**Small six-axis industrial arm with an air gripper**

**Who needs it and why**
- Builders of assembly and test cells who move small parts between trays, fixtures and conveyors. Their benches are crowded, and larger arms do not fit.

**Targets**
- Payload 2 kg at 3 g (60 N), its centre up to 80 mm ahead of the tool flange and 30 mm off its axis.
- Reach 505 mm, from the base axis to the wrist centre.
- Speed: at least 180°/s at the three main axes, 280°/s at the wrist.
- Turns: base ±140°, wrist bend ±100°, tool ±320°.
- Repeatability ±0.03 mm.
- Mass at most 22 kg, gripper included.
- Foot, with its sockets, within 180 × 220 mm.
- Gripper: parts up to 0.3 kg and 10 mm wide, still held if the air fails.

**Must fit**
- Bench: four M8 bolts on a 130 mm square.
- Tool face: ISO 9409-1-31.5-4-M5.
- Existing cabinet with drives and stop circuit: 48 V motors, 24 V brakes.
- Cell air at 4 bar, 4 mm tube.
- For the customer: eight 24 V signal wires to the forearm and three air lines to the elbow.

**Use and safety**
- Indoors, dry, 5 to 40 °C, wiped clean.
- No axis may drop when power fails.
- No axis may tear its wiring if control fails.
- Nothing loose along the arm, except one short tube at the tool.

**Business**
- 400 a year for at least five years.
- Works cost at most €9,000.
- We are a machine builder with machining, sheet metal, welding, painting and assembly. Foundries of all kinds, forges, plastics and rubber moulders, extruders, printing bureaus and drive suppliers are within reach.

## Design

**What the load asks of each axis**

The links are 90 mm from J1 to J2, 205 mm to J3, 210 mm to the wrist centre and 65 mm to the flange. The payload's centre is therefore 560 mm from J2, 355 mm from J3 and √(145² + 30²) = 148 mm from J5.

I allow 3.9 kg for the upper arm, 2.1 for the elbow, 1.7 for the forearm and 1.0 for the wrist. Stretched level, they load J2 with about 18 N m. The payload adds 2 × 9.81 × 0.56 = 11 N m.

| Axis | Holding, N m | Payload at 3 g, links at 1 g | Drive, rated / peak |
|---|---|---|---|
| J1 | 0 | 60 × 0.65 = 39 | 40 / 82 |
| J2 | 29 | 52 | 40 / 82 |
| J3 | 11 | 25 | 24 / 54 |
| J4, J5 | 3.4 | 9.4 | 5.4 / 17 and 5 / 11 |
| J6 | 0.6 | 1.8 | 4 / 10 |

What is left of the peak must accelerate links and rotors. J5 has the least left.

**Layout and drives**

1. **Strain wave gears on all axes.** At 505 mm, ±0.03 mm is 12 arc seconds. A planetary gear with only one arc minute of play would move the wrist by 0.15 mm.

2. **Hollow joints from J1 to J4.** Nothing may hang outside, so the wires run through the gears. Motors with solid shafts, in line with J2 to J4, would block that way. They stand beside the joint and drive it by an HTD 3M belt.

3. **J1 has a frameless motor on a hollow shaft.** A 60 mm motor beside the 21 mm cable bore would reach at least 70 mm from the axis, but the band's inside radius is 67.5 mm. Stator, bearing, brake and encoder hang below the gear instead.

4. **The upper arm is on one side only.** A second cheek would have to run where the J2 belt and harness lie. The elbow reaches back across, so the forearm stays in J1's plane. The price is twist in the upper arm, which is therefore a closed box with windows.

5. **Motors sized through their ratios.** Before losses:
   - J1: 0.75 × 100 = 75 N m, and 4500 rpm gives 270°/s.
   - J2: 200 W, 0.64 × 1.2 × 100 = 77 N m.
   - J3: 100 W, 0.32 × 1.2 × 100 = 38 N m.
   - J4: 0.1 × 1.8 × 50 = 9 N m.
   - J5 and J6: 0.1 × 100 = 10 N m.

   J4 to J6 use the same type of 40 W motor, and J2 and J3 the same motor plate, for the sake of the works cost.

**Getting wires and air past six turning joints**

6. **Steel tubes with 0.5 mm walls** keep the harness off shafts that turn at up to 4500 rpm. Nylon bell mouths protect it at the free ends. Ties on rubber pads make the twist fall between them.

7. **J5 is too short for a twisting bundle.** Its wires turn with the wrist in a guide and wind off a reel into a loop in one cheek. The belt has the other cheek.

8. **No wire crosses J6.** Air enters a fixed ring and passes between two PTFE seals into the turning adapter. An electric gripper would need slip rings or wires that bear the whole turn.

9. **A spring shuts the gripper and air opens it.** With 18 N a jaw and friction of 0.6, the pads hold 2 × 0.6 × 18 = 22 N. A 0.3 kg part at 3 g needs 9 N.

**Stopping safely**

10. **All six axes have spring-applied brakes.** J1 and J3 have 0.8 N m on the gear input, or 80 N m at the joint. J2's motor brake must hold at least 29 / 120 = 0.24 N m.

11. **J1 to J5 have hard stops past the software limit, by about 7° at J4 and 2.5° at the others.** A run-on at J1 brings an estimated 22 J. If the urethane sleeve gives by its whole 5 mm wall, that is a mean 4.4 kN; a shorter stroke raises it. Even at the tip of the 12 mm pin, 14 mm out, this bends it at about 360 MPa, which a hardened dowel bears. The peak force, and its pressure on the pin's aluminium seat, have to be worked out from the sleeve's real stroke before release.

**How 400 a year shapes the pieces**

12. **Base, shoulder, upper arm, elbow, forearm and wrist body are sand cast in A356, tempered to T6.** Nominal walls are 4.5 mm. Die-casting tools for six cored housings would not pay at this number. An upper arm milled from solid starts as 134 × 328 × 62 mm, or 7.4 kg. Castings need draft, machining stock and ways for their cores.

13. **The band is turned from 6061 tube.** It is round throughout and needs no pattern.

14. **Five covers are moulded in PC-ABS, 2.5 mm thick.** Over five years each tool makes 2,000. The shapes come out of two mould halves without slides, and slanting socket holes are drilled. Formed sheet would need its screw bosses added.

15. **Plates and brackets are laser cut.** Slots in the motor plates tension the belts. Nylon guides and bushes are powder printed, because their snaps would need moving mould parts.

**Bought**
- Motors, gear units, brakes, encoder, bearings, belts, motor pulleys and J5's driven pulley.
- Seals, sockets, air fittings, gripper, pins and screws.

**Making**
- Cast, temper, mill the seats and holes, and paint with the earth faces masked.
- Bore J3's gear seat and brake pilot from the same side.
- Press the tool pin into the loose flange, so that the force does not pass through J6's bearing.

**Assembly and service**
1. Build the J1 drive into the band, then bolt the band to the base from below.
2. Fit the shoulder, then the J2 gear, motor and belt.
3. Fit the upper arm, J3 gear and brake, then the elbow and J4.
4. Fit the forearm, wrist body and J5.
5. Fit the connector plate, thread and tie the harnesses, then fit the J3 motor and the J6 drive.
6. Fit flange and gripper, set the zero marks with a 3 mm pin, test brakes and earth, and close the covers.

To change the J4 belt, four plugs under the cheek covers are pulled and drawn back one by one. J6 stays shut.

**Check against the brief**
- Payload 2 kg at 3 g: holding torques are within the ratings. At 3 g, J2 to J5 exceed these but not their peaks, so cycle torque and the bearings' tilting loads have to be worked out, and full acceleration tested.
- Reach: met, 90 + 205 + 210 = 505 mm.
- Speed: met by the drive ratings, 203°/s at the slowest main axis (180 asked) and 324°/s at the wrist (280).
- Turns: met, ±160°, ±120° and ±360° for ±140°, ±100° and ±320°.
- Repeatability: to be tested.
- Mass: met by estimate, 19.2 kg of 22.
- Foot with sockets: met, 161 × 198 mm within 180 × 220.
- Gripper: met by calculation, 22 N for 9 and 12 mm of opening for 10, and the spring holds without air; friction and opening at the cell's lowest pressure are to be tested.
- Bench and tool faces: met, four 9 mm holes on a 130 mm square and four M5 on a 31.5 mm circle.
- Cabinet: met for voltage, 48 V motors and 24 V brakes; whether its drives read the shared RS-485 encoder bus has yet to be confirmed.
- Customer's lines: met, nine wires for eight and three air lines; the ports take 4 mm tube at 4 bar.
- Indoor use, 5 to 40 °C, wiped clean: motor heat at 40 °C has to be worked out; cold starts and wiping are to be tested.
- No drop: every axis has a brake, which at J2, J4 and J5 acts through the belt; the brake torques of the J2 and wrist motors have yet to be specified, and holding is to be tested.
- Wiring: stops guard J1 to J5, and no wire crosses J6; a full run-on is to be tested.
- Nothing loose: met, with one 135 mm tube at the tool.
- Volume: sand patterns, simple moulds and laser cutting suit 400 a year.
- Works cost: not costed; the €9,000 needs quotes for castings and bought units. Sand casting, shared motors and plates, and moulds without slides serve it.

**Trade-offs**
- J2 leans back only 49°, because the elbow's tail would meet the shoulder.
- Not accepted but open: the 3 mm air hoses have no clear twist margin at J1. Their strain has to be worked out, and they need a life test. If either fails, the ties must stand further apart.
- Stop pads are renewed after a full-speed crash.
- The pad under the shoulder's barrel is thick and hard to feed. First castings are X-rayed there.
- The gripper carries far less than the arm's 2 kg.

design.py (build123d, millimetres) builds the pieces and their assembly, and ends with product, the parts list, where each made piece names the folder of its shop programs. Its other words: bodies: what moves as one, the first standing still; joins: how the copies of a body hold; joints: a tree, each at 0 in the pose drawn; stops: copies that meet at the end of a range; couples: gears, screws, belts and cables; order: each copy with the way it comes from, and how far; show: about six seconds of the product at work; stands: false if it is held, hung or bolted down; mounted: what a wall, door or bench holds; carries: the load of its use; yearly: how many are made in a year; spec: the ratings, loads, sizes and flows of such a product; drives: what moves each axis; tools: tool points with their payload; unit: two parts of one bought reducer or screw; harnesses: wires and cables with their ends, holds and runs, cut to length. Part 1 of 4:

FILE: design.py
"""Six-axis tabletop industrial arm, 2 kg payload, 505 mm reach, with an air gripper."""

import math
from collections import defaultdict, namedtuple
from functools import cache

from build123d import *


YEARLY = 400
UP, DOWN = (Align.CENTER, Align.CENTER, Align.MIN), (Align.CENTER, Align.CENTER, Align.MAX)
CENTRE = [(0, 0)]
PITCH = {2.5: 0.45, 3: 0.5, 4: 0.7, 5: 0.8, 6: 1, 8: 1.25, 9: 0.75}
CLEARANCE = {2.5: 2.9, 3: 3.4, 4: 4.5, 5: 5.5, 6: 6.6, 8: 9}
CAP_HEAD = {2.5: (4.5, 2), 3: (5.5, 2.5), 4: (7, 3), 5: (8.5, 4), 6: (10, 5)}  # ISO 4762: head, key
BUTTON_HEAD = {2.5: (4.7, 1.4, 1.5), 3: (5.7, 1.65, 2), 4: (7.6, 2.2, 2.5), 5: (9.5, 2.75, 3)}  # ISO 7380: head, height, key
WALL, COVER_WALL, STOCK, LEAD_IN = 4.5, 2.5, 2.5, 0.4  # castings, mouldings, machining stock, chamfers
BOSS_R, BOSS_FLOOR = 5.5, 3  # screw bosses of the covers


# Views: each turns two sizes in the view and a level across it into a point.
def plan(x, y, z):
    return Vector(x, y, z)


def side(x, z, y):
    return Vector(x, y, z)


def front(y, z, x):
    return Vector(x, y, z)


def view_of(plane):
    return lambda u, v, level: plane.from_local_coords((u, v, level))


def polar(radius, angle, about=(0, 0)):
    return about[0] + radius * math.cos(math.radians(angle)), about[1] + radius * math.sin(math.radians(angle))


def bolt_circle(pcd, number, start=0, about=(0, 0)):
    return [polar(pcd / 2, start + 360 * k / number, about) for k in range(number)]


def laid(items, about, angle):
    """Points or circles, turned by an angle and moved to a place."""
    return [(*polar(v, angle + 90, polar(u, angle, about)), *rest) for u, v, *rest in items]


def corners(u, v, about=(0, 0)):
    return laid([(u, v), (-u, v), (-u, -v), (u, -v)], about, 0)


def rounded(u0, u1, v0, v1, r):
    """A rectangle as its four corner circles."""
    return [(u1 - r, v1 - r, r), (u0 + r, v1 - r, r), (u0 + r, v0 + r, r), (u1 - r, v0 + r, r)]


def leaning(origin, angle):
    """A plane square to the side view, whose normal stands at an angle from +x."""
    return Plane(origin, x_dir=side(*polar(1, angle - 90), 0), z_dir=side(*polar(1, angle), 0))


# Axes and pose
J2_X, J2_Z, UPPER_ARM, FOREARM, FLANGE_X = 90, 277, 205, 210, 65
J2, J3, J5 = (J2_X, J2_Z), (0, UPPER_ARM), (FOREARM, 0)
POSE = {"J1": -10, "J2": 15, "J3": 121.5, "J4": 10, "J5": -2, "J6": 0}  # from the arm standing straight up
# J2 leans back and J3 folds as far as the elbow's tail and the rolled forearm still clear the shoulder at the hard stops.
TRAVEL = {"J1": (-160, 160), "J2": (-49, 150), "J3": (-120, 136), "J4": (-160, 160), "J5": (-120, 120), "J6": (-360, 360)}

# Hard stops: a pin in one link meets the end of a groove in the other, at J4 a second pin. pad: its urethane sleeve. No wire crosses J6
# A run-on at full speed and load brings 22, 8, 4 and 0.9 J to J1, J2, J3 and J5. Pins and seats bear it; the pad is renewed afterwards.
Stop = namedtuple("Stop", "radius angle pin length depth pad groove")
STOPS = {"J1": Stop(60, 180, 12, 45, 31, 22, 23), "J2": Stop(54.5, 270, 10, 35, 27, 16, 17), "J3": Stop(47, 180, 8, 24, 16, 13, 14),
         "J4": Stop(32, 90, 5, 16, 10.5, 9, 0), "J5": Stop(19, 0, 6, 14, 3, 0, 7)}
J4_CATCH, CATCH_L, CATCH_DEPTH = (0, -STOPS["J4"].radius), 30, 14.5
OVERRUN = 2.5  # degrees from the controller's limit to the stop
J5_PAD_D, J5_GROOVE_DEPTH, PAD_SQUEEZE = 9, 4.5, 0.3  # at J5 a round pad closes each end of the groove, and the cheek keeps it in
J5_PAD_ANGLE = TRAVEL["J5"][1] + OVERRUN + 2 * math.degrees(math.asin((STOPS["J5"].pin + J5_PAD_D) / 4 / STOPS["J5"].radius))
J5_PADS = [polar(STOPS["J5"].radius, way * J5_PAD_ANGLE) for way in (-1, 1)]

# Zero marks: a notch on each side of a seam. A setting pin lies in both when the upper arm stands upright and the forearm level.
# At J6 the pin goes through a hole in the far side of the wrist's nose into the flange's notch, with the gripper on
MARK_D, MARK_L = 3, 4
MARKS = {"J1": (74, 0), "J2": (65, 13), "J3": (43.5, 90), "J4": (45.5, 270), "J6": (18, 90)}  # radius, angle

# Hollow strain wave units, sizes 20, 17 and 14, and the flat size 11 unit of the wrist
Gear = namedtuple("Gear", "od flange pcd screws body depth face input bore shaft out_d out_pcd out_screws out_m in_d in_pcd")
GEAR_20 = Gear(95, 8, 84, 12, 74, 25.5, 19, 31.5, 21, 26, 62, 52, 12, 4, 34, 27.5)
GEAR_17 = Gear(84, 7, 74, 12, 64, 28.5, 20, 35.5, 19, 24, 54, 42, 12, 3, 32, 25.5)
GEAR_14 = Gear(74, 7, 64, 8, 54, 26, 19, 32.5, 14, 18, 45, 34, 8, 3, 27, 20.5)
INPUT_THREAD, OUTPUT_THREAD = 4.5, 8.5  # depth of the units' tapped holes
PILOT, HUB_WALL = 2.5, 8.5  # depth of an output in its link, and the link's wall under the screws
DOWEL_L, DOWEL_HOLE = {3: 8, 4: 10, 5: 16}, 5.5  # by diameter; each output has one dowel as thick as its screws
TUBE_WALL, TUBE_LIP, TUBE_GROUND, MOUTH_CHAMFER = 0.5, 1.5, 0.1, 0.8  # cable tubes
BUSH_WALL, BUSH_PLAY, BUSH_GRIP, BUSH_BELL = 1.5, 0.1, 10, 3  # their end bushes
SNAP_W, SNAP_SLIT, SNAP_HOLE, SNAP_Z = 4, 0.8, 3, 8  # two barbs of each bush catch in cross holes of its tube
MINI_OD, MINI_PCD, MINI_BODY, MINI_OUT = 44, 38, 32, 24
J5_SCREWS, J6_SCREWS, MINI_DOWEL = bolt_circle(17, 6, 30), bolt_circle(14, 6, 30), (8.4, 0)
MINI_SEAT, MINI_FLANGE, MINI_LENGTH = 11, 5, 18.5

# Servo motors, brakes and HTD 3M belts
Motor = namedtuple("Motor", "square length pilot pcd shaft reach key", defaults=[0])
MOTOR_200, MOTOR_100, MOTOR_40 = Motor(60, 97, 50, 70, 11, 28, 4), Motor(60, 56, 50, 70, 8, 25), Motor(28, 70, 20, 30, 5, 17)
KEY_L, KEY_Z, KEY_SEAT = 16, 16, 2.5  # DIN 6885 A
BEARING_D, BEARING_W, CASE_PILOT = 52, 7, 2  # brake and encoder are centred by pilots of the shaft bearing's size
BRAKE_D, BRAKE_T, BRAKE_PCD, BRAKE_FLAT, ENCODER_T, ENCODER_BORE, QUILL_D = 80, 18, 72, 0.8, 10, 38, 40
Belt = namedtuple("Belt", "teeth driver driven width")
BELT_J2, BELT_J3, BELT_J4, BELT_J5 = Belt(145, 40, 48, 9), Belt(124, 40, 48, 9), Belt(52, 20, 36, 6), Belt(96, 20, 20, 6)
BELT_PITCH, BELT_BACK, BELT_LAND, TEETH_W = 3, 0.8, 0.38, 9.5
GROOVE_D, GROOVE_DEPTH, GROOVE_TIP_R = 2, 1.22, 0.3  # HTD 3M groove; its root has the radius of the end mill
BELT_TOOTH = [(0.35, 1.15), (0.65, 0.94), (0.88, 0.55), (1.0, 0)]
BELT_PLAY, PULLEY_FLANGE = 0.5, 0.8
BELT_LEVEL, SMALL_BELT_LEVEL = 11.5, 12.5  # middle of the belt over the motor's face
PLATE_T, SMALL_PLATE_T = 4, 3
PLATE = [(40, 12, 5), (30, 39, 7), (-24, 25, 7), (-38, 8, 8), (-38, -8, 8), (-24, -25, 7), (30, -39, 7), (40, -12, 5)]
PLATE_SCREWS, PLATE_BRACKET = [(30, 39), (-39, 8), (-39, -8), (30, -39)], 40
BRACKET_T, BRACKET_HOLES, BRACKET_REACH, BRACKET_H, BRACKET_W, BRACKET_FOOT = 1.5, 13, 9, 32, 10, 7  # cable brackets
TEE_L, TEE_H, TIE_BRIDGE, TIE_FOOT, TIE_H = 32, 10, 6, 2, 5
NOTCH_W, NOTCH_DEPTH, LOW_TIE, HIGH_TIE, TEE_TIE = 4, 2, 12, 22, 9  # each tie lies in a pair of notches
TIE_PAD_L, TIE_PAD_W, TIE_PAD_T = 20, 13, 2  # and draws the harness onto a rubber pad


def pitch_radius(teeth):
    return teeth * BELT_PITCH / math.tau


def centres(belt):
    free = BELT_PITCH * (belt.teeth - (belt.driver + belt.driven) / 2)
    return (free + math.sqrt(free**2 - 8 * (pitch_radius(belt.driven) - pitch_radius(belt.driver)) ** 2)) / 4


def flange_holes(gear, about=(0, 0)):
    return bolt_circle(gear.pcd, gear.screws, 180 / gear.screws, about)


def output_holes(gear):
    return bolt_circle(gear.out_pcd, gear.out_screws, 180 / gear.out_screws)


def output_dowel(gear):
    return gear.out_pcd / 2, 0


def tube_diameter(gear):
    return gear.bore - 1


def bracket_holes(spot, angle):
    return laid([(0, BRACKET_HOLES / 2), (0, -BRACKET_HOLES / 2)], spot, angle)


# Base and band
FOOT, FOOT_T, FOOT_CUT, FOOT_BOLTS, COLUMN_R, BASE_TOP = 160, 26, 11, 130, 70.5, 70
BOX_REAR, BOX_HALF, BOX_TOP, EARTH_SCREW = -100, 57, 61, (0, 15)
BAND_D, LIP_D, LIP_T, J1_SEAT, BLANK_ANGLE, BLANK_Z = 144, 149, 8, 146, 205, 81
REGISTER_D, REGISTER_H, BAND_MOUTH, BAND_BORE, BAND_FOOT, DECK_Z, BAND_SCREW_Z = 136, 2, 106, 135, 88, 134, 57
LEDGE_D, LEDGE_Z = 103, J1_SEAT - STOPS["J1"].depth - 1  # the ledge under the deck holds the stop pin
BAND_SCREWS, BAND_DOWEL, CAN_SCREWS = bolt_circle(118, 6), polar(59, 30), bolt_circle(92, 6)
FLOOR, FLOOR_SCREWS, FLOOR_Z, FLOOR_T = [(0, 0, 74.5), (-86, 43, 10.5), (-86, -43, 10.5)], [polar(70, angle) for angle in (45, 120, 240, 315)], 4, 1.5
PANEL_Z, PANEL_W, PANEL_H, PANEL_T = 30.5, 106, 52, 2
PANEL_SCREWS, PANEL_POWER, PANEL_SIGNAL, PANEL_AIR = corners(46, 20), (3, 0), (34, 0), corners(7.5, 7.5, (-31.5, 0))
POWER_D, SIGNAL_D, SOCKET_IN, POWER_SCREWS = 33, 16, 9, corners(15.5, 15.5)
EARTH_BOSS, EARTH_Z = polar(61, 150), 52
TIE_BAR_X, TIE_BAR_Z, TIE_BAR_T, TIE_BAR_NECK, TIE_BAR_HEAD = -44, 8.5, 2, 7, 13
TIE_BAR_SCREWS = [(TIE_BAR_X, -56), (TIE_BAR_X, 56)]
LEAD_HOLE, LEAD_Z = 10, 109
STATOR_D, STATOR_Z, CAN_D, CAN_END, CAN_FLANGE_D, CAN_FLANGE_T = 70, 95, 80, 76, 102, 6  # J1 motor

# Shoulder
RING_R, RING_Z, RING_TOP = LIP_D / 2, 147, 171
SHOULDER_NEAR, SHOULDER_FAR, BARREL_FACE, BARREL_R, J2_BELT_ANGLE = -62, 60, 66, 67.5, 13
J2_MOTOR = polar(-centres(BELT_J2), J2_BELT_ANGLE, J2)
SHOULDER = [(*J2, BARREL_R), (*J2_MOTOR, 57), (-89, 157.5, 13), (10, 157.5, 13), (45, 158, -11), (78, 186, 17)]
SHOULDER_ROOM = [(*J2, BARREL_R), (*J2_MOTOR, 57), (-89, 160.5, 13), (-30, 160.5, 13), (20, 158, -11), (78, 186, 17)]
SKIRT = [(*J2, 63), (-30, 270, 34), (-40, 184, 11), (78, 186, 13)]
BULGE = [(88, 274, 48), (*J2_MOTOR, 53.5)]
SKIRT_LEVELS = [(SHOULDER_NEAR, 0), (-74, 0.6, 7)]
BULGE_LEVELS = [(SHOULDER_NEAR, 0), (-94, 2, 18), (-102, 32, 30)]
SHOULDER_SCREWS = [(-72, 286), (64, 326), (144, 291), (107.5, 212.5), (74, 181), (-42, 181.5)]
WEB_Y, WEB_BACK = -45, -39
LID, LID_L, LID_W, LID_T, LID_SCREWS = leaning((0, 0, 318), 107), 100, 94, 1.5, corners(45, 32)
BOARD_L, BOARD_W, BOARD_T, BOARD_HOLES, STANDOFF_H = 68, 42, 1.6, corners(30, 17), 8  # under the lid
CELL_PEGS = [(23.2, -6), (-23.2, 6)]
CHIN, EYE_X, EYE_TOP, TAIL_SCREW = leaning((108, 22, 187), -36), 84, 349, (-68, 153)
VALVE_HOLES = laid(corners(40, 20, (32, 0)), J2_MOTOR, J2_BELT_ANGLE)  # for the user's valves on the far wall
J1_FACE = J1_SEAT + GEAR_20.face

# Upper arm
ARM_FACE, ARM_PARTING, ARM_RIM, ARM_TAPER = 68, 76, 130, (9, 3)
ARM = [(0, 0, 67), (*J3, 56)]
ARM_COVER = [(u, v, r - taper) for (u, v, r), taper in zip(ARM, ARM_TAPER)]
J3_MOTOR = (0, UPPER_ARM - centres(BELT_J3))
ARM_BULGE = [(0, 80, 33), (*J3, 33)]
ARM_COVER_LEVELS, ARM_BULGE_LEVELS = [(ARM_RIM, 0), (143, 1.5, 10)], [(136, 0), (178, 5, 20)]
ARM_SCREWS = [(-32, -39), (32, -39), (-49, 62), (49, 62), (-46.5, 165), (46.5, 165)]
J2_FACE, J3_FACE = ARM_FACE + PILOT, BARREL_FACE - PILOT
J2_SEAT, J3_SEAT, BRAKE_Y = J2_FACE - GEAR_20.face, J3_FACE + GEAR_17.face, 116
J3_BORE_END, BRAKE_RING_R, BRAKE_RING_T = J3_SEAT + GEAR_17.depth + 0.5, 42, 6  # the ring that centres the J3 brake
BRAKE_POSTS, ARM_BRACKET, TEE_PAD = bolt_circle(BRAKE_PCD, 3, 150, J3), ((35.5, 15), 146), (31, 19)

# Elbow housing
SEAM_X, SEAM_GAP, ELBOW_SPLIT, BULKHEAD_X, J4_SEAT = 39, 2, -14, 25.5, 51
ELBOW = [(80, 0, 45), (-48, 8, 46), (-57, -7, 41)]
ELBOW_HUB = [(0, 0, 45), (-44, 0, 17)]
ELBOW_LEVELS = [(ELBOW_SPLIT - STOCK, 0.35), (0, 0), (51, 2, 22), (54, 34)]
CAP_LEVELS = [(ELBOW_SPLIT, 0.3), (-51, 2, 22), (-54, 34)]
ELBOW_SCREWS = [(9, 41.5), (-52, 45), (-52, -39), (9, -38.5)]
J4_MOTOR, PEDESTAL_X, PEDESTAL_Y, PEDESTAL_Z = (-centres(BELT_J4), 0), 2, -31, 28  # two cast pedestals carry the J4 motor's plate
J4_PLATE_SCREWS = corners(6, PEDESTAL_Z, (PEDESTAL_Y, 0))
ELBOW_BRACKET, ELBOW_AIR, ELBOW_AIR_Z = ((-15, 32), -90), [(-36, 2), (-36, 18), (-21, 10)], -45
J4_FACE = J4_SEAT + GEAR_14.face

# Forearm
ROOT_X, ROOT_WALL_X, SLOT_X, SLOT_HALF, CHEEK_Y, FORK_RIM = SEAM_X + SEAM_GAP, 76.5, 124, 27.5, 33, 41
ROOT_STOCK = 5  # on the floor of the gear recess: the thicker wall feeds the four corners of the root as they freeze
FORK = [(*J5, 40), (0, 0, 48)]
FORK_LEVELS = [(-FORK_RIM - STOCK, 5.8), (-31, 0.7, 20), (0, 0), (31, 0.7, 20), (FORK_RIM + STOCK, 5.8)]
FORK_COVER_LEVELS = [(FORK_RIM, 4.8), (52.5, 10, 12), (55, 27, 30)]
FORK_ROOM = [(*J5, 31.5), (85, 31, 6), (85, -31, 6)]
FORK_SCREWS = [(58, 33), (131, 31), (198, 27), (238.5, 0), (198, -27), (131, -31), (58, -33)]
CHEEK_SCREWS = {-1: FORK_SCREWS, 1: [*FORK_SCREWS[:-1], (73, 0)]}  # on the far side all lie clear of the upper arm
J5_BELT_ANGLE, ACCESS_D, TIE_MOUNTS = 9.5, 42, [(157, 12), (157, 1)]
LOOP_Y, LOOP_MOUNT, LOOP_MOUNT_Y = -46.3, (164, -22), -38.5  # the J6 wires roll in a loop at this level
J5_MOTOR = polar(-centres(BELT_J5), J5_BELT_ANGLE, J5)
J5_PLATE = [(76, 14, 6), (32, 14, 6), (-11, 11, 4), (-11, -11, 4), (11, -11, 4)]
J5_PLATE_SCREWS, TRUNNION_SCREWS, TRUNNION_D = [(32, 3), (32, 14), (76, 14)], bolt_circle(35, 4, 45), 27
BLISTER_R, BLISTER_RISE = 14, 16
SOCKET_FACE = Plane((180, -61, 0), x_dir=(0, 0, 1), z_dir=plan(*polar(1, -58), 0))
AIR_FACE = Plane((188, 61, 0), x_dir=(0, 0, 1), z_dir=plan(*polar(1, 12), 0))
AIR_HOOD = [(8, 10, 5), (-8, 10, 5), (-6, -3, 6), (6, -3, 6)]

# Wrist and tool
NOSE_D, NOSE_X, TAIL_X, DRUM_R, DRUM_HALF = 51, 61, -28, 27, 26
J5_FACE, J6_FACE = CHEEK_Y - MINI_SEAT, FLANGE_X - 12
MOUNT_T, SEAL_D, SEAL_X, RING_SCREW_X, WRIST_CORE = 8, 47, 51.5, 58.2, 26
J6_MOTOR_X = J6_FACE - MINI_SEAT - MINI_FLANGE - MOUNT_T
WRIST_BEARING_D, WRIST_BEARING_Y, TRUNNION_BORE = 26, -21, 14
GUIDE_Y, GUIDE_T, GUIDE_BORE, GUIDE_END, GUIDE_LUG = -19.4, 1.1, 10, 12.7, 3  # the cable guide in the trunnion, and its ring
REEL_R, REEL_WALL, REEL_H, REEL_TIE, REEL_ARC = 15.7, 1.7, 7, -30, 255  # the reel on the guide
GUIDE_KEYS, GUIDE_KEY_D, GUIDE_KEY_L = [(0, -10.9), (0, 10.9)], 3.8, 2.5
TAIL_D, TAIL_L, TAIL_SEAT = 46, 40, 7
ISO_D, ISO_RECESS, ISO_HOLES, ISO_PIN = 40, 20, bolt_circle(31.5, 4, 45), [polar(31.5 / 2, -90)]  # ISO 9409-1-31.5-4-M5
ADAPTER_D, ADAPTER_T, AIR_RING_D, AIR_RING_L, AIR_LEVEL, SEAL_LEVELS, SEAL_W = 45, 14, 52, 16, 6, (2.2, 9.8), 1.8
GRIPPER_SCREWS, GRIPPER_L, JAW_L, JAW_STROKE, PAD_T = [(15, 0), (-15, 0)], 25, 17, 6, 1
JAW_FOOT, JAW_TRACK = 18, (4.2, -11)  # the two guides lie side by side
FINGER_T, FINGER_SCREWS = 4, [(3.5, 0), (10, 0)]

# Machined features. A cut runs from its start level to its end level; "spots" are the circles of the outline for a face or pocket.
Cut = namedtuple("Cut", "name kind view spots d start end cored", defaults=[0])


def pin_cuts(name, view, spot, d, face, floor, past=5):
    """The seat of a pressed m6 pin, reamed under size. The drill goes right through, so that the air leaves and the pin can be driven out."""
    return [Cut("punch hole", "drill", view, [spot], d - 0.2, face, floor + math.copysign(past, floor - face)), Cut(name, "ream", view, [spot], d - 0.03, face, floor)]


def hub_cuts(gear, view, mouth, way, wall=HUB_WALL):
    """Where a link sits on a gear's output: pilot, the cable tube's seat and lip, the screw holes and the dowel."""
    face, tube = mouth + way * PILOT, tube_diameter(gear)
    return [
        Cut("output pilot", "bore", view, CENTRE, gear.out_d + 0.04, mouth, face),
        Cut("cable way", "drill", view, CENTRE, tube - 2 * TUBE_WALL, face, face + way * (wall + 3)),
        Cut("cable tube seat", "bore", view, CENTRE, tube - TUBE_GROUND - 0.04, face, face + way * (wall - TUBE_LIP)),
        Cut("output screws", "drill", view, output_holes(gear), CLEARANCE[gear.out_m], face, face + way * (wall + 3)),
        *pin_cuts("output dowel", view, output_dowel(gear), gear.out_m, face, face + way * DOWEL_L[gear.out_m] / 2, 6),
    ]


def mouth_cut(gear, view, level, way):
    """Breaks the lip over which the harness leaves a cable tube."""
    return Cut("cable mouth", "sink", view, CENTRE, tube_diameter(gear) - 2 * TUBE_WALL, level, level + way * TUBE_LIP)


def mark_cut(axis, view, face, way, about=(0, 0), run=5, length=MARK_L):
    radius, angle = MARKS[axis]
    return Cut(f"{axis} zero mark", "notch", view, [polar(r, angle, about) for r in (radius + run, radius)], MARK_D, face, face + way * length)


def stop_spot(axis, about=(0, 0)):
    return polar(STOPS[axis].radius, STOPS[axis].angle, about)


def stop_pin_cuts(axis, view, face, way):
    return pin_cuts(f"{axis} stop pin", view, stop_spot(axis), STOPS[axis].pin, face, face + way * STOPS[axis].depth)


def stop_groove(axis, view, about, zero, sense, start, end):
    """zero: the angle at which the pin lies when the axis stands at 0. sense: the way it goes from there."""
    stop, (first, last) = STOPS[axis], sorted(zero + sense * angle for angle in TRAVEL[axis])
    beyond = OVERRUN - math.degrees((stop.groove - (stop.pad or stop.pin)) / 2 / stop.radius)
    arc = [polar(stop.radius, angle, about) for angle in (first - beyond, (first + last) / 2, last + beyond)]
    return Cut(f"{axis} stop groove", "groove", view, arc, stop.groove, start, end)


BASE_CUTS = [
    Cut("mounting face", "face", plan, rounded(-170, 115, -100, 100, 25), 0, -STOCK, 0),
    Cut("bottom plate recess", "pocket", plan, FLOOR, 0, 0, FLOOR_Z),
    Cut("band screw seats", "seat", plan, BAND_SCREWS, 11, BAND_SCREW_Z - 2, BAND_SCREW_Z),
    Cut("earth boss", "seat", plan, [EARTH_BOSS], 16, EARTH_Z - STOCK, EARTH_Z),
    Cut("foot bolts", "drill", plan, corners(FOOT_BOLTS / 2, FOOT_BOLTS / 2), 9, 0, FOOT_T + 1),
    Cut("foot dowels", "ream", plan, [(72, 45), (72, -45)], 6, 0, 10),
    Cut("bottom plate screws", "tap", plan, FLOOR_SCREWS, 3, FLOOR_Z, FLOOR_Z + 8),
    Cut("tie bar seats", "pocket", plan, [(*spot, 6) for spot in TIE_BAR_SCREWS], 0, FLOOR_Z, TIE_BAR_Z),
    Cut("tie bar screws", "tap", plan, TIE_BAR_SCREWS, 3, TIE_BAR_Z, TIE_BAR_Z + 8),
    Cut("top face", "face", plan, rounded(-135, 100, -85, 85, 25), 0, BASE_TOP + STOCK, BASE_TOP),
    Cut("band register", "spigot", plan, CENTRE, REGISTER_D - 0.08, BASE_TOP, BASE_TOP - REGISTER_H - 0.2, 150),
    Cut("foot bolt seats", "seat", plan, corners(FOOT_BOLTS / 2, FOOT_BOLTS / 2), 18, BOX_TOP + 1, FOOT_T - 2),  # for ISO 7089 M8 washers
    Cut("band screws", "drill", plan, BAND_SCREWS, 6.6, BASE_TOP, BAND_SCREW_Z - 1),
    *pin_cuts("band dowel", plan, BAND_DOWEL, 5, BASE_TOP, BASE_TOP - DOWEL_L[5] / 2, 8),
    Cut("panel face", "face", front, rounded(-125, 90, -15, 75, 25), 0, BOX_REAR - 4, BOX_REAR),
    Cut("panel window", "pocket", front, rounded(-48, 48, PANEL_Z - 19, PANEL_Z + 19, 12), 0, BOX_REAR, BOX_REAR + 9),
    Cut("panel screws", "tap", front, laid(PANEL_SCREWS, (0, PANEL_Z), 0), 3, BOX_REAR, BOX_REAR + 8.5),
    Cut("earth seat", "seat", side, [EARTH_SCREW], 10, -FOOT / 2 - 1, -FOOT / 2 + 1.5),
    Cut("earth screw", "tap", side, [EARTH_SCREW], 4, -FOOT / 2 + 1.5, -FOOT / 2 + 9),
]
EARTH_CUTS = [Cut("earth wire screw", "tap", plan, [EARTH_BOSS], 4, EARTH_Z, EARTH_Z + 9)]
BAND_CUTS = [
    Cut("gear screws", "tap", plan, flange_holes(GEAR_20), 3, J1_SEAT, J1_SEAT - 7.5),
    *stop_pin_cuts("J1", plan, J1_SEAT, -1),
    mark_cut("J1", plan, J1_SEAT, -1),
    Cut("base screws", "tap", plan, BAND_SCREWS, 6, BASE_TOP, BAND_FOOT + 2.5),
    Cut("base dowel", "ream", plan, [BAND_DOWEL], 5.02, BASE_TOP, BASE_TOP + DOWEL_L[5] / 2 + 1),
    Cut("motor housing screws", "tap", plan, CAN_SCREWS, 4, J1_SEAT, DECK_Z - 2),
]
BLANK = Plane(plan(*polar(BAND_D / 2 - 0.5, BLANK_ANGLE), BLANK_Z), x_dir=(0, 0, 1), z_dir=plan(*polar(1, BLANK_ANGLE), 0))
BLANK_CUTS = [Cut("blanking screw seat", "seat", view_of(BLANK), CENTRE, 10, 1, 0), Cut("blanking screw", "tap", view_of(BLANK), CENTRE, 5, 0, -21)]
SHOULDER_CUTS = [
    Cut("ring face", "face", plan, rounded(-170, 110, -95, 95, 25), 0, RING_Z - 4.5, RING_Z),
    Cut("ring recess", "recess", plan, CENTRE, 106, RING_Z, J1_FACE - PILOT),
    *hub_cuts(GEAR_20, plan, J1_FACE - PILOT, 1),
    stop_groove("J1", plan, (0, 0), STOPS["J1"].angle, -1, RING_Z, J1_FACE - PILOT),
    mark_cut("J1", plan, RING_Z, 1),
    Cut("cover face", "face", side, rounded(-180, 190, RING_TOP + 0.5, 365, 25), 0, SHOULDER_NEAR - STOCK, SHOULDER_NEAR),
    Cut("motor plate seat", "pocket", side, laid([(u, v, r + 1.2) for u, v, r in PLATE], J2_MOTOR, J2_BELT_ANGLE), 0, WEB_Y - 6, WEB_Y),
    Cut("motor plate screws", "tap", side, laid(PLATE_SCREWS, J2_MOTOR, J2_BELT_ANGLE), 4, WEB_Y, WEB_BACK + 2),
    Cut("cover screws", "tap", side, SHOULDER_SCREWS, 3, SHOULDER_NEAR, SHOULDER_NEAR + 7),
    Cut("tail screw seat", "seat", side, [TAIL_SCREW], 7, SHOULDER_NEAR - 1, SHOULDER_NEAR + 1.5),
    Cut("tail screw", "tap", side, [TAIL_SCREW], 3, SHOULDER_NEAR + 1.5, SHOULDER_NEAR + 9),
    Cut("barrel face", "face", side, rounded(-45, 190, 195, 360, 25), 0, BARREL_FACE + STOCK, BARREL_FACE),
    Cut("gear recess", "recess", side, [J2], GEAR_20.od + 3, BARREL_FACE, J2_SEAT, 68),
    Cut("gear seat", "bore", side, [J2], GEAR_20.body + 0.04, J2_SEAT, 41, 68),
    Cut("bearing seat", "bore", side, [J2], BEARING_D + 0.03, -34, WEB_Y - 3, 45),
    stop_groove("J2", side, J2, STOPS["J2"].angle, -1, BARREL_FACE, BARREL_FACE - 8),
    mark_cut("J2", side, BARREL_FACE, -1, J2),
    Cut("gear screws", "tap", side, flange_holes(GEAR_20, J2), 3, J2_SEAT, 41),
    Cut("output screw seats", "seat", plan, output_holes(GEAR_20), 12, J1_FACE + HUB_WALL + 3, J1_FACE + HUB_WALL),
    Cut("cable mouth seat", "seat", plan, CENTRE, 26, J1_FACE + HUB_WALL + 3, J1_FACE + HUB_WALL),
    Cut("lifting eye thread", "tap", plan, [(EYE_X, 0)], 8, EYE_TOP, EYE_TOP - 16),
    Cut("lid recess", "pocket", view_of(LID), rounded(-LID_L / 2 - 0.5, LID_L / 2 + 0.5, -LID_W / 2 - 0.5, LID_W / 2 + 0.5, 10.5), 0, 3, 0),
    Cut("lid screws", "tap", view_of(LID), LID_SCREWS, 3, 0, -9),
    Cut("blanking screw seat", "seat", view_of(CHIN), CENTRE, 10, 3, 0),
    Cut("blanking screw", "tap", view_of(CHIN), CENTRE, 4, 0, -14),
]
VALVE_CUTS = [Cut("valve screws", "tap", side, VALVE_HOLES, 5, SHOULDER_FAR, SHOULDER_FAR - WALL - 4)]
ARM_CUTS = [
    Cut("inner face", "face", side, rounded(-135, 100, -85, 280, 25), 0, ARM_FACE - STOCK, ARM_FACE),
    *hub_cuts(GEAR_20, side, ARM_FACE, 1),
    Cut("gear recess", "recess", side, [J3], GEAR_17.od + 2, ARM_FACE, J3_SEAT, 58),
    Cut("gear seat", "bore", side, [J3], GEAR_17.body + 0.04, J3_SEAT, J3_BORE_END, 56),
    Cut("brake pilot", "bore", side, [J3], BEARING_D + 0.03, J3_BORE_END, BRAKE_Y + 4, BEARING_D - 2 * STOCK),
    stop_groove("J3", side, J3, STOPS["J3"].angle + 90, -1, ARM_FACE, ARM_FACE + 8),
    mark_cut("J2", side, ARM_FACE, 1),
    mark_cut("J3", side, ARM_FACE, 1, J3, -5),
    *stop_pin_cuts("J2", side, ARM_FACE, 1),
    Cut("gear screws", "tap", side, flange_holes(GEAR_17, J3), 3, J3_SEAT, 92),
    Cut("bracket screws", "tap", side, bracket_holes(*ARM_BRACKET), 3, ARM_FACE, 83),
    Cut("cover face", "face", side, rounded(-135, 100, -85, 280, 25), 0, ARM_RIM + STOCK, ARM_RIM),
    Cut("output screw seat", "pocket", side, [(0, 0, 30.5), (*TEE_PAD, 13)], 0, J2_FACE + HUB_WALL + 3, J2_FACE + HUB_WALL),
    Cut("brake seat", "recess", side, [J3], 86, ARM_RIM, BRAKE_Y, BEARING_D),
    Cut("brake pilot's lead-in", "chamfer", side, [J3], BEARING_D + 0.03, BRAKE_Y, J3_BORE_END),
    Cut("brake screws", "tap", side, BRAKE_POSTS, 3, BRAKE_Y, BRAKE_Y - 9),
    Cut("motor plate screws", "tap", side, laid(PLATE_SCREWS, J3_MOTOR, 90), 4, ARM_RIM, ARM_RIM - 8),
    Cut("cover screws", "tap", side, ARM_SCREWS, 3, ARM_RIM, ARM_RIM - 8),
]
ELBOW_CUTS = [
    Cut("hub face", "face", side, rounded(-130, 80, -65, 65, 25), 0, BARREL_FACE + STOCK, BARREL_FACE),
    *hub_cuts(GEAR_17, side, BARREL_FACE, -1),
    *stop_pin_cuts("J3", side, BARREL_FACE, -1),
    mark_cut("J3", side, BARREL_FACE, -1),
    Cut("cap face", "face", side, rounded(-165, PEDESTAL_X - 5, -85, 90, 25), 0, ELBOW_SPLIT - STOCK, ELBOW_SPLIT),
    *[Cut("cap face beside a pedestal", "pocket", side, rounded(-22, BULKHEAD_X - 1, *span, 8.5), 0, ELBOW_SPLIT - STOCK, ELBOW_SPLIT) for span in ((33, 62), (-62, -33))],
    Cut("motor plate seat", "pocket", side, rounded(PEDESTAL_X - 18, PEDESTAL_X, -40, 40, 6.5), 0, PEDESTAL_Y - 12.5, PEDESTAL_Y + 12.5),
    Cut("way for the cutter and the driver between the pedestals", "recess", side, CENTRE, 49.4, PEDESTAL_Y - 12.5, PEDESTAL_Y + 12.5, 40),
    Cut("output screw seat", "recess", side, CENTRE, 48.6, J3_FACE - HUB_WALL - 8, J3_FACE - HUB_WALL),
    Cut("nose face", "face", front, rounded(-105, 70, -45, 45, 25), 0, J4_SEAT + 3.5, J4_SEAT),
    Cut("nose and seam face", "spigot", front, CENTRE, GEAR_14.od - 1, J4_SEAT, SEAM_X, 170),
    Cut("gear seat", "bore", front, CENTRE, GEAR_14.body + 0.04, J4_SEAT, BULKHEAD_X - 2, 48),
    Cut("gear screws", "tap", front, flange_holes(GEAR_14), 3, J4_SEAT, J4_SEAT - 7),
    *pin_cuts("J4 catch pin", front, J4_CATCH, STOPS["J4"].pin, J4_SEAT, J4_SEAT - CATCH_DEPTH, 12),
    mark_cut("J4", front, SEAM_X, -1),
    Cut("air port seats", "seat", plan, ELBOW_AIR, 14, ELBOW_AIR_Z - 3, ELBOW_AIR_Z),
    Cut("air ports", "tap", plan, ELBOW_AIR, 9, ELBOW_AIR_Z, ELBOW_AIR_Z + 10),
]
FORK_CUTS = [
    *[Cut("cover face", "face", side, rounded(-30, 280, -65, 65, 25), 0, way * (FORK_RIM + STOCK), way * FORK_RIM) for way in (1, -1)],
    *[Cut("flange seat", "recess", side, [J5], MINI_OD + 4, way * FORK_RIM, way * CHEEK_Y) for way in (1, -1)],
    Cut("gear seat", "bore", side, [J5], MINI_BODY + 0.04, CHEEK_Y, SLOT_HALF - 1),
    Cut("trunnion seat", "bore", side, [J5], TRUNNION_D, -SLOT_HALF, -CHEEK_Y - 3),
    Cut("motor plate seat", "pocket", side, laid([(u, v, r + 1) for u, v, r in J5_PLATE], J5_MOTOR, J5_BELT_ANGLE), 0, FORK_RIM, CHEEK_Y),
    Cut("motor plate screws", "tap", side, laid(J5_PLATE_SCREWS, J5_MOTOR, J5_BELT_ANGLE), 3, CHEEK_Y, SLOT_HALF - 1.5),
    Cut("gear screws", "tap", side, bolt_circle(MINI_PCD, 4, 0, J5), 3, CHEEK_Y, SLOT_HALF - 1.5),
    Cut("trunnion screws", "tap", side, laid(TRUNNION_SCREWS, J5, 0), 3, -CHEEK_Y, 1.5 - SLOT_HALF),
    Cut("J5 stop pin", "ream", side, [stop_spot("J5", J5)], STOPS["J5"].pin + 0.02, -CHEEK_Y, 1 - SLOT_HALF),
    Cut("tie mount seat", "pocket", side, [*laid([(-1, -1, 4.5), (6, -1, 4.5)], TIE_MOUNTS[1], 0), *laid([(6, 1, 4.5), (-1, 1, 4.5)], TIE_MOUNTS[0], 0)], 0, -CHEEK_Y - 3, -CHEEK_Y),
    Cut("tie mount screws", "tap", side, TIE_MOUNTS, 3, -CHEEK_Y, 1.5 - SLOT_HALF),
    Cut("loop mount seat", "seat", side, [LOOP_MOUNT], 14, -FORK_RIM, LOOP_MOUNT_Y),
    Cut("loop mount screw", "tap", side, [LOOP_MOUNT], 3, LOOP_MOUNT_Y, LOOP_MOUNT_Y + 6),
    *[Cut("cover screws", "tap", side, CHEEK_SCREWS[way], 3, way * FORK_RIM, way * (FORK_RIM - 6)) for way in (1, -1)],
    Cut("seam face", "face", front, rounded(-110, 75, -65, 65, 25), 0, ROOT_X - 3.5, ROOT_X),
    Cut("gear recess", "recess", front, CENTRE, GEAR_14.od + 3, ROOT_X, J4_FACE - PILOT),
    *hub_cuts(GEAR_14, front, J4_FACE - PILOT, 1, ROOT_WALL_X - J4_FACE),
    *stop_pin_cuts("J4", front, J4_FACE - PILOT, 1),
    mark_cut("J4", front, ROOT_X, 1),
    Cut("J5 zero mark", "notch", front, [(SLOT_HALF - 3, 0), (CHEEK_Y - 1, 0)], MARK_D, FOREARM + FORK[0][2], FOREARM + FORK[0][2] - 2.5),
    Cut("access hole and output screw seat", "seat", front, CENTRE, ACCESS_D, SLOT_X + 1, ROOT_WALL_X),
]
SHOULDER_JIG_CUTS, ARM_JIG_CUTS = [mouth_cut(GEAR_20, plan, J1_FACE + HUB_WALL, -1)], [mouth_cut(GEAR_20, side, J2_FACE + HUB_WALL, -1)]
ELBOW_JIG_CUTS = [mouth_cut(GEAR_17, side, J3_FACE - HUB_WALL, 1), Cut("motor plate screws", "tap", front, J4_PLATE_SCREWS, 3, PEDESTAL_X, PEDESTAL_X + 9),
                  Cut("cap and bracket screws", "tap", side, ELBOW_SCREWS + bracket_holes(*ELBOW_BRACKET), 3, ELBOW_SPLIT, ELBOW_SPLIT + 7)]
FORK_JIG_CUTS = [mouth_cut(GEAR_14, front, ROOT_WALL_X, -1)]
WRIST_CUTS = [
    *[Cut("drum face", "face", side, rounded(-95, 60, -45, 45, 25), 0, way * (DRUM_HALF + STOCK), way * DRUM_HALF) for way in (1, -1)],
    Cut("gear recess", "recess", side, CENTRE, MINI_BODY + 2, DRUM_HALF, J5_FACE + 2),
    Cut("output pilot", "bore", side, CENTRE, MINI_OUT + 0.04, J5_FACE + 2, J5_FACE),
    Cut("output screws", "drill", side, J5_SCREWS, 3.4, J5_FACE, 8),
    Cut("output dowel", "ream", side, [MINI_DOWEL], 2.97, J5_FACE, J5_FACE - 5),
    Cut("J5 zero mark", "notch", side, [(FORK[0][2] + 8, 0), (FORK[0][2] - 2, 0)], MARK_D, NOSE_D / 2 + 0.5, NOSE_D / 2 - 0.8),
    Cut("J6 setting pin", "ream", side, [(RING_SCREW_X, 0)], MARK_D + 0.02, NOSE_D / 2, SEAL_D / 2 - 1),
    Cut("cable way and screw seat", "recess", side, CENTRE, 23, -DRUM_HALF, J5_FACE - 4),
    Cut("bearing seat", "bore", side, CENTRE, WRIST_BEARING_D + 0.03, -DRUM_HALF, GUIDE_Y, 23),  # the 6803 floats in it; the gear alone locates the wrist
    Cut("cable guide keyways", "notch", side, GUIDE_KEYS, GUIDE_KEY_D + 0.2, GUIDE_Y, GUIDE_Y + GUIDE_KEY_L + 0.5),
    Cut("J5 stop pad seats", "seat", side, J5_PADS, J5_PAD_D - PAD_SQUEEZE, -DRUM_HALF, J5_GROOVE_DEPTH - DRUM_HALF),
    Cut("J5 stop groove", "groove", side, [J5_PADS[0], stop_spot("J5"), J5_PADS[1]], STOPS["J5"].groove, -DRUM_HALF, J5_GROOVE_DEPTH - DRUM_HALF),
    Cut("nose face", "face", front, rounded(-95, 60, -45, 45, 25), 0, NOSE_X + 3.5, NOSE_X),
    Cut("gear seat", "bore", front, CENTRE, MINI_OD + 0.04, NOSE_X, J6_MOTOR_X, 24),
    Cut("seal seat", "bore", front, CENTRE, SEAL_D, NOSE_X, SEAL_X, MINI_OD),
    Cut("gear screws", "tap", front, bolt_circle(MINI_PCD, 4), 3, J6_MOTOR_X, J6_MOTOR_X - 8),
    Cut("tail face", "face", front, rounded(-95, 60, -45, 45, 25), 0, TAIL_X - 5, TAIL_X),
    Cut("cap register", "recess", front, CENTRE, TAIL_D + 0.2, TAIL_X, TAIL_X + TAIL_SEAT, 24),
    Cut("motor pocket", "pocket", front, rounded(-15.5, 15.5, -15.5, 15.5, 6.5), 0, TAIL_X + TAIL_SEAT, J6_MOTOR_X + 0.5),
    Cut("cable channel", "pocket", front, rounded(-19.8, -6, -6, 6, 4.5), 0, TAIL_X + TAIL_SEAT, 0),
    *[Cut("cap screw seat", "seat", plan, [(TAIL_X + TAIL_SEAT / 2, 0)], 6.2, way * (NOSE_D / 2 + 1), way * (NOSE_D / 2 - 0.5)) for way in (1, -1)],
    *[Cut("cap screw", "drill", plan, [(TAIL_X + TAIL_SEAT / 2, 0)], 3.4, way * (NOSE_D / 2 - 0.5), way * (TAIL_D / 2 - 1)) for way in (1, -1)],
    *[Cut("air ring screw seat", "seat", plan, [(RING_SCREW_X, 0)], 6.2, way * (NOSE_D / 2 + 1), way * (NOSE_D / 2 - 0.5)) for way in (1, -1)],
    *[Cut("air ring screw", "drill", plan, [(RING_SCREW_X, 0)], 2.7, way * (NOSE_D / 2 - 0.5), way * (SEAL_D / 2 - 1)) for way in (1, -1)],
]
AIR_PORT = Plane((0, AIR_RING_D / 2 - 0.3, FLANGE_X + AIR_LEVEL - NOSE_X), x_dir=(1, 0, 0), z_dir=(0, 1, 0))
AIR_RING_CUTS = [Cut("port seat", "seat", view_of(AIR_PORT), CENTRE, 10, 1, 0), Cut("air port", "tap", view_of(AIR_PORT), CENTRE, 3, 0, -5),
                 Cut("way for the J6 setting pin", "drill", side, [(0, RING_SCREW_X - NOSE_X)], CLEARANCE[MARK_D], SEAL_D / 2, ISO_D / 2)]
AIR_RING_SCREW_CUTS = [Cut("screw", "tap", front, [(0, RING_SCREW_X - NOSE_X)], 2.5, way * SEAL_D / 2, way * (SEAL_D / 2 - 4.5)) for way in (1, -1)]
CAN_CUTS = [Cut("flange screws", "drill", plan, CAN_SCREWS, 4.5, DECK_Z, DECK_Z - CAN_FLANGE_T - 1),
            Cut("brake screws", "tap", plan, bolt_circle(BRAKE_PCD, 3), 3, CAN_END, CAN_END + 8),
            Cut("lead hole", "drill", front, [(0, LEAD_Z)], LEAD_HOLE, -CAN_D / 2, 4 - STATOR_D / 2)]
MOUNT_CUTS = [Cut("motor screw heads", "seat", plan, bolt_circle(MOTOR_40.pcd, 4, 45), 5, MOUNT_T, 2.5),
              Cut("motor screws", "drill", plan, bolt_circle(MOTOR_40.pcd, 4, 45), 2.9, 2.5, -1),
              Cut("gear screws", "drill", plan, bolt_circle(MINI_PCD, 4), 3.4, MOUNT_T, -1)]
FLANGE_CUTS = [Cut("tool screws", "tap", plan, ISO_HOLES, 5, 0, -8), Cut("tool pin", "ream", plan, ISO_PIN, 5, 0, -7),
               Cut("output screws", "drill", plan, J6_SCREWS, 3.4, -9, -13), Cut("output dowel", "ream", plan, [MINI_DOWEL], 2.97, -9, -13),
               mark_cut("J6", plan, 0, -1, length=FLANGE_X - RING_SCREW_X + MARK_D / 2 + 0.2)]
ADAPTER_CUTS = [Cut("screw heads", "seat", plan, ISO_HOLES, 9, ADAPTER_T, 6), Cut("tool screws", "drill", plan, ISO_HOLES, 5.5, 6, -1),
                Cut("port seal", "seat", plan, CENTRE, 5.2, ADAPTER_T, ADAPTER_T - 0.8), Cut("air way", "drill", plan, CENTRE, 2.5, ADAPTER_T - 0.8, AIR_LEVEL - 1.5),
                Cut("gripper screws", "tap", plan, GRIPPER_SCREWS, 3, ADAPTER_T, ADAPTER_T - 7), Cut("tool pin", "ream", plan, ISO_PIN, 5.02, 0, 8),
                Cut("J6 sight mark, in line with the air port at zero", "notch", plan, [(0, ADAPTER_D / 2 + 4), (0, ADAPTER_D / 2)], MARK_D, ADAPTER_T, ADAPTER_T - 1.5),
                Cut("cross air way", "drill", side, [(0, AIR_LEVEL)], 2, ADAPTER_D / 2, 0)]
TRUNNION_CUTS = [Cut("screws", "drill", plan, TRUNNION_SCREWS, 3.4, 3, -1), Cut("J5 stop pin", "ream", plan, [stop_spot("J5")], STOPS["J5"].pin - 0.03, 3, -1)]
TAIL_CUTS = [Cut("screw", "tap", side, [(0, TAIL_SEAT / 2)], 3, way * TAIL_D / 2, way * (TAIL_D / 2 - 4.5)) for way in (1, -1)]


def quill_cuts(gear):
    return [Cut("input screws", "drill", plan, bolt_circle(gear.in_pcd, 6), 3.4, 0, 5)]


def brake_flat(start, end):
    return Cut("flat that drives the brake's hub", "pocket", front, rounded(-12, 12, start, end, 4.5), 0, QUILL_D / 2 + 0.5, QUILL_D / 2 - BRAKE_FLAT - 0.03)


J1_SHAFT_CUTS, J3_SHAFT_CUTS = [*quill_cuts(GEAR_20), brake_flat(40, 60)], [*quill_cuts(GEAR_17), brake_flat(-5, 14)]

# Turned pieces: the outside and the bore, each as (diameter, from, to) along z.
Turned = namedtuple("Turned", "outside bore")


def tip_diameter(teeth):
    return 2 * (pitch_radius(teeth) - BELT_LAND)


def quill(gear, outside):
    """A hollow shaft that is centred on a gear's input and screwed to it from inside."""
    return Turned(outside, [(gear.in_d + 0.03, -3, 0), (gear.bore, 0, 4), (gear.in_pcd + 6.5, 4, outside[-1][2])])


def toothed_end(belt, level):
    return tip_diameter(belt.driven), level - TEETH_W / 2, level + TEETH_W / 2


def cable_tube(gear, wall, length):
    """Thin steel tube that keeps the harness off the fast hollow shaft. Its ground end is pressed into the driven link, up to a lip."""
    d, end = tube_diameter(gear), wall - TUBE_LIP
    return Turned([(d, -length, -1), (d - TUBE_GROUND, -1, end)], [(d - 2 * TUBE_WALL, -length, end)])


def snap_cuts(tube):
    d, end, _ = tube.outside[0]
    return [Cut("snap hole", "drill", front, [(0, end + SNAP_Z)], SNAP_HOLE, way * d / 2, way * (d / 2 - 2)) for way in (1, -1)]


J2_INPUT, J3_INPUT, J4_INPUT = J2_SEAT - GEAR_20.input, J3_SEAT + GEAR_17.input, J4_SEAT - GEAR_14.input
J4_MOTOR_X = PEDESTAL_X - SMALL_PLATE_T
J2_TEETH = toothed_end(BELT_J2, J2_INPUT - WEB_Y + BELT_LEVEL)
J3_TEETH = toothed_end(BELT_J3, ARM_RIM + BELT_LEVEL - J3_INPUT)
J4_TEETH = toothed_end(BELT_J4, J4_INPUT - J4_MOTOR_X - SMALL_BELT_LEVEL)
J1_BEARING, J2_BEARING = CAN_END + CASE_PILOT, 56

BAND = Turned([(BAND_D, BASE_TOP - REGISTER_H, J1_SEAT - LIP_T), (LIP_D, J1_SEAT - LIP_T, J1_SEAT)],
              [(REGISTER_D, BASE_TOP - REGISTER_H, BASE_TOP), (BAND_MOUTH, BASE_TOP, BAND_FOOT), (BAND_BORE, BAND_FOOT, LEDGE_Z), (LEDGE_D, LEDGE_Z, DECK_Z),
               (GEAR_20.body + 0.04, DECK_Z, J1_SEAT)])
CAN = Turned([(CAN_D, CAN_END, DECK_Z - CAN_FLANGE_T), (CAN_FLANGE_D, DECK_Z - CAN_FLANGE_T, DECK_Z)],
             [(BEARING_D + 0.03, CAN_END, J1_BEARING + BEARING_W), (BEARING_D - 3, J1_BEARING + BEARING_W, STATOR_Z - 7), (STATOR_D - 2, STATOR_Z - 7, STATOR_Z),
              (STATOR_D + 0.05, STATOR_Z, 119), (GEAR_20.body + 0.04, 119, DECK_Z)])
J1_SHAFT = quill(GEAR_20, [(44, -3, 8.5), (QUILL_D - 0.03, 8.5, 58.5), (ENCODER_BORE - 0.04, 58.5, 71.5)])
J2_SHAFT = quill(GEAR_20, [(QUILL_D - 0.3, -3, J2_BEARING - 1), (QUILL_D + 0.02, J2_BEARING - 1, J2_BEARING + BEARING_W), (42, J2_BEARING + BEARING_W, J2_TEETH[1]), J2_TEETH])
J3_SHAFT = quill(GEAR_17, [(QUILL_D - 0.05, -3, 14), (42, 14, J3_TEETH[1]), J3_TEETH])
J4_PULLEY = quill(GEAR_14, [(30.6, -3, J4_TEETH[1]), J4_TEETH])
J1_TUBE, J2_TUBE = cable_tube(GEAR_20, HUB_WALL, 123), cable_tube(GEAR_20, HUB_WALL, 133)
J3_TUBE, J4_TUBE = cable_tube(GEAR_17, HUB_WALL, 84), cable_tube(GEAR_14, ROOT_WALL_X - J4_FACE, 71)
TRUNNION = Turned([(17.01, -12, -7), (19.5, -7, -5), (TRUNNION_D - 0.04, -5, 0), (47, 0, 3)], [(TRUNNION_BORE, -12, 3)])
MOUNT = Turned([(MINI_OD, 0, MOUNT_T)], [(MOTOR_40.pilot + 0.04, 0, MOUNT_T - 2.7), (MINI_BODY + 0.04, MOUNT_T - 2.7, MOUNT_T)])
FLANGE = Turned([(ISO_D, -14, 0)], [(MINI_OUT + 0.03, -14, -12), (8, -12, -9), (ISO_RECESS, -9, 0)])
TAIL = Turned([(TAIL_D, 0, TAIL_L)], [(TAIL_D - 6, 0, TAIL_L - 1.5)])
PORT_RELIEF = (ADAPTER_D + 0.8, AIR_PORT.origin.Z - 1.8, AIR_PORT.origin.Z + 1.8)  # the inner seal passes the port without touching its edge
AIR_RING = Turned([(SEAL_D - 0.04, -5.4, 0), (AIR_RING_D, 0, AIR_RING_L)],
                  [(ISO_D + 1, -5.4, 3.5), (ADAPTER_D + 0.2, 3.5, PORT_RELIEF[1]), PORT_RELIEF, (ADAPTER_D + 0.2, PORT_RELIEF[2], AIR_RING_L)])
ADAPTER = Turned([(ISO_RECESS - 0.03, -5, 0), (ADAPTER_D, 0, ADAPTER_T)], [])
ADAPTER_GROOVES = [(ADAPTER_D - 2.4, level - half, level + half) for level, half in zip((*SEAL_LEVELS, AIR_LEVEL), (1, 1, 1.3))]


# Shapes that many pieces share
def tangents(circles):
    """For each circle of an outline, the angles at which the outline reaches and leaves it. A negative radius is a hollow."""
    leave = [math.degrees(math.atan2(b[1] - a[1], b[0] - a[0]) - math.acos((a[2] - b[2]) / math.dist(a[:2], b[:2]))) for a, b in zip(circles, circles[1:] + circles[:1])]
    return [(leave[k - 1], leave[k - 1] + (leave[k] - leave[k - 1]) % 360 - 360 * (circles[k][2] < 0)) for k in range(len(circles))]


def outline(view, circles, level=0, inset=0):
    """Lines and arcs drawn anticlockwise round a list of circles."""
    insets = inset if isinstance(inset, tuple) else [inset] * len(circles)
    circles = [(u, v, r - less) for (u, v, r), less in zip(circles, insets)]
    if len(circles) == 1:
        return Wire.make_circle(circles[0][2], Plane(seat(view, circles[0][:2], level)))
    arcs = [[view(*polar(r, angle, (u, v)), level) for angle in (a, (a + b) / 2, b)] for (u, v, r), (a, b) in zip(circles, tangents(circles))]
    return Wire([edge for arc, after in zip(arcs, arcs[1:] + arcs[:1]) for edge in (Edge.make_three_point_arc(*arc), Edge.make_line(arc[2], after[0]))])


def lofted(view, circles, levels):
    """An outline lofted through levels, each (level, inset) or (level, inset, radius of the edge there)."""
    body = Solid.make_loft([outline(view, circles, *level[:2]) for level in levels], ruled=True)
    for level, _, *radius in levels:
        if radius:
            plane = Plane(seat(view, (0, 0), level))
            body = body.fillet(radius[0], [edge for edge in body.edges() if all(abs(plane.to_local_coords(edge @ t).Z) < 1e-4 for t in (0, 0.5, 1))])
    return body


def inside(levels, wall):
    """The levels of the room in a shell that is open at its first level and closed at its last."""
    way = math.copysign(1, levels[-1][0] - levels[0][0])
    slopes = [math.atan2(b[1] - a[1], way * (b[0] - a[0])) for a, b in zip(levels, levels[1:])] + [math.pi / 2]
    room = [(levels[0][0] - way, levels[0][1] + wall / math.cos(slopes[0]) - math.tan(slopes[0]))]
    for (level, inset, *radius), a, b in zip(levels[1:], slopes, slopes[1:]):
        mitre = wall / math.cos((b - a) / 2)
        room.append((level - way * mitre * math.sin((a + b) / 2), inset + mitre * math.cos((a + b) / 2), *[r - wall for r in radius]))
    return room


def post(view, spot, radius, top, root, draft=1.5):
    """A round boss or core pin that widens from its top to its root."""
    return lofted(view, [(*spot, radius)], [(top, 0), (root, -abs(root - top) * math.tan(math.radians(draft)))])


def wall_boss(spot, angle, top, root):
    """A cast screw boss that widens into the wall that lies at an angle from it."""
    return lofted(side, [(*spot, 4), (*polar(10, angle, spot), 6)], [(top, 0), (root, -abs(root - top) / 50)])


def drafted(circles, half=80):
    """A side outline with draft both ways from the parting at y = 0."""
    return lofted(side, circles, [(-half, half / 45), (0, 0), (half, half / 45)])


def seat(view, spot, level, way=1, turn=0):
    """A place in a view, with its z across the view and its x turned by an angle in the view."""
    origin = view(*spot, level)
    return Plane(origin, x_dir=view(*polar(1, turn, spot), level) - origin, z_dir=view(*spot, level + way) - origin).location


def rod(view, spot, d, start, end):
    return Solid.make_cylinder(d / 2, abs(end - start), Plane(seat(view, spot, min(start, end))))


def drilled_past(cut):
    """Diameter of the drill that goes before a tap or reamer, and how much deeper it goes."""
    return (cut.d - PITCH[cut.d], 3 * PITCH[cut.d]) if cut.kind == "tap" else (round(cut.d - 0.2, 1), 0.8)


def machine(cuts):
    """Takes machined features out of the part that is being built."""
    for cut in cuts:
        way = math.copysign(1, cut.end - cut.start)
        depth = cut.view(0, 0, cut.end) - cut.view(0, 0, cut.start)
        if cut.kind in ("face", "pocket"):
            tools = [Solid.extrude(Face(outline(cut.view, cut.spots, cut.start)), depth)]
        elif cut.kind == "notch":
            tools = [Solid.extrude(Face(outline(cut.view, [(*spot, cut.d / 2) for spot in cut.spots], cut.start)), depth)]
        elif cut.kind == "sink":
            tools = [Solid.make_cone(cut.d / 2 + MOUTH_CHAMFER, cut.d / 2 - MOUTH_CHAMFER, 2 * MOUTH_CHAMFER, Plane(seat(cut.view, spot, cut.start, way))) for spot in cut.spots]
        elif cut.kind == "chamfer":
            tools = []
        elif cut.kind == "spigot":
            rings = [outline(cut.view, [(*cut.spots[0], d / 2)], cut.start) for d in (cut.cored, cut.d)]
            tools = [Solid.extrude(Face(rings[0], rings[1:]), depth)]
        elif cut.kind == "groove":
            with BuildSketch() as slot:
                SlotArc(Edge.make_three_point_arc(*cut.spots), cut.d)
            tools = [Solid.extrude(slot.face().moved(seat(cut.view, (0, 0), cut.start, -1)), depth)]
        else:
            tools = [rod(cut.view, spot, cut.d, cut.start, cut.end) for spot in cut.spots]
        if cut.kind in ("tap", "ream"):
            drill, past = drilled_past(cut)
            tools += [rod(cut.view, spot, drill, cut.end, cut.end + way * past) for spot in cut.spots]
        if cut.kind in ("bore", "chamfer"):
            tools += [Solid.make_cone(cut.d / 2 + LEAD_IN, cut.d / 2 - LEAD_IN, 2 * LEAD_IN, Plane(seat(cut.view, spot, cut.start, way))) for spot in cut.spots]
        add(tools, mode=Mode.SUBTRACT)


def stepped(steps, way):
    """The (radius, z) corners of a stepped outside (way 1) or bore (way -1), with a chamfer on each proud edge."""
    points = []
    for k, (d, start, end) in enumerate(steps):
        drops = [way * (d - steps[n][0]) / 2 if 0 <= n < len(steps) else 1 for n in (k - 1, k + 1)]
        a, b = [min(max(drop, 0), 0.3) for drop in drops]
        points += [(d / 2 - way * a, start), (d / 2, start + a), (d / 2, end - b), (d / 2 - way * b, end)]
    return [p for p, before in zip(points, [(0, math.inf)] + points) if math.dist(p, before) > 1e-6]


def turned(shape, cuts=(), grooves=(), teeth=0):
    outside, bore = stepped(shape.outside, 1), stepped(shape.bore, -1)
    if not bore:
        bore = [(0, outside[0][1]), (0, outside[-1][1])]
    elif bore[-1][1] < outside[-1][1]:
        bore = bore[:-2] + [(bore[-2][0], bore[-1][1]), (0, bore[-1][1]), (0, outside[-1][1])]
    with BuildPart() as piece:
        with BuildSketch(Plane.XZ):
            Polygon(*outside, *bore[::-1], align=None)
        revolve(axis=Axis.Z)
        for d, start, end in grooves:
            with BuildSketch(Plane.XY.offset(start)):
                Circle(d)
                Circle(d / 2, mode=Mode.SUBTRACT)
            extrude(amount=end - start, mode=Mode.SUBTRACT)
        if teeth:
            tooth_grooves(teeth, *shape.outside[-1][1:])
        machine(cuts)
    return piece.part


def groove_form(teeth):
    """A pulley's groove on +x: the centres of its root and of one rounded tip, and the angle at which that meets the land."""
    root, tip, apart = tip_diameter(teeth) / 2 - GROOVE_DEPTH + GROOVE_D / 2, tip_diameter(teeth) / 2 - GROOVE_TIP_R, GROOVE_D / 2 + GROOVE_TIP_R
    angle = math.degrees(math.acos((root**2 + tip**2 - apart**2) / (2 * root * tip)))
    return Vector(root, 0), Vector(polar(tip, angle)), angle


def tooth_grooves(teeth, start, end):
    (root, tip, angle), radius = groove_form(teeth), tip_diameter(teeth) / 2
    flank = root + (tip - root).normalized() * GROOVE_D / 2
    with BuildSketch(mode=Mode.PRIVATE) as groove:
        with BuildLine():
            RadiusArc(flank, polar(radius, angle), -GROOVE_TIP_R)
            Polyline(polar(radius, angle), polar(radius + 1, angle), (radius + 1, 0))
            mirror(about=Plane.XZ)
            ThreePointArc(flank, (radius - GROOVE_DEPTH, 0), (flank.X, -flank.Y))
        make_face()
    with BuildSketch(Plane.XY.offset(start)) as grooves:
        with PolarLocations(0, teeth):
            add(groove.sketch)
    extrude(grooves.sketch, amount=end - start, dir=(0, 0, 1), mode=Mode.SUBTRACT)


def sawn_tube(shape):
    with BuildPart() as tube:
        for d, start, end in shape.outside:
            ring(d, shape.bore[0][0], start, end)
        machine(snap_cuts(shape))
    return tube.part


Sheet = namedtuple("Sheet", "thickness outline holes slots tapped", defaults=[(), ()])
SLOT_PLAY = 2  # for tightening a belt


def flat(sheet):
    with BuildPart() as plate:
        with BuildSketch():
            add(Face(outline(plan, sheet.outline)))
            for d, spots in [*sheet.holes, *sheet.tapped]:
                with Locations(*spots):
                    Circle(d / 2, mode=Mode.SUBTRACT)
            for d, spots in sheet.slots:
                with Locations(*spots):
                    SlotCenterToCenter(SLOT_PLAY, d, mode=Mode.SUBTRACT)
        extrude(amount=sheet.thickness)
    return plate.part


def casting(outer, cores, cuts):
    with BuildPart() as piece:
        add(outer)
        add(list(cores), mode=Mode.SUBTRACT)
        machine(cuts)
    return piece.part


Moulding = namedtuple("Moulding", "outer room")
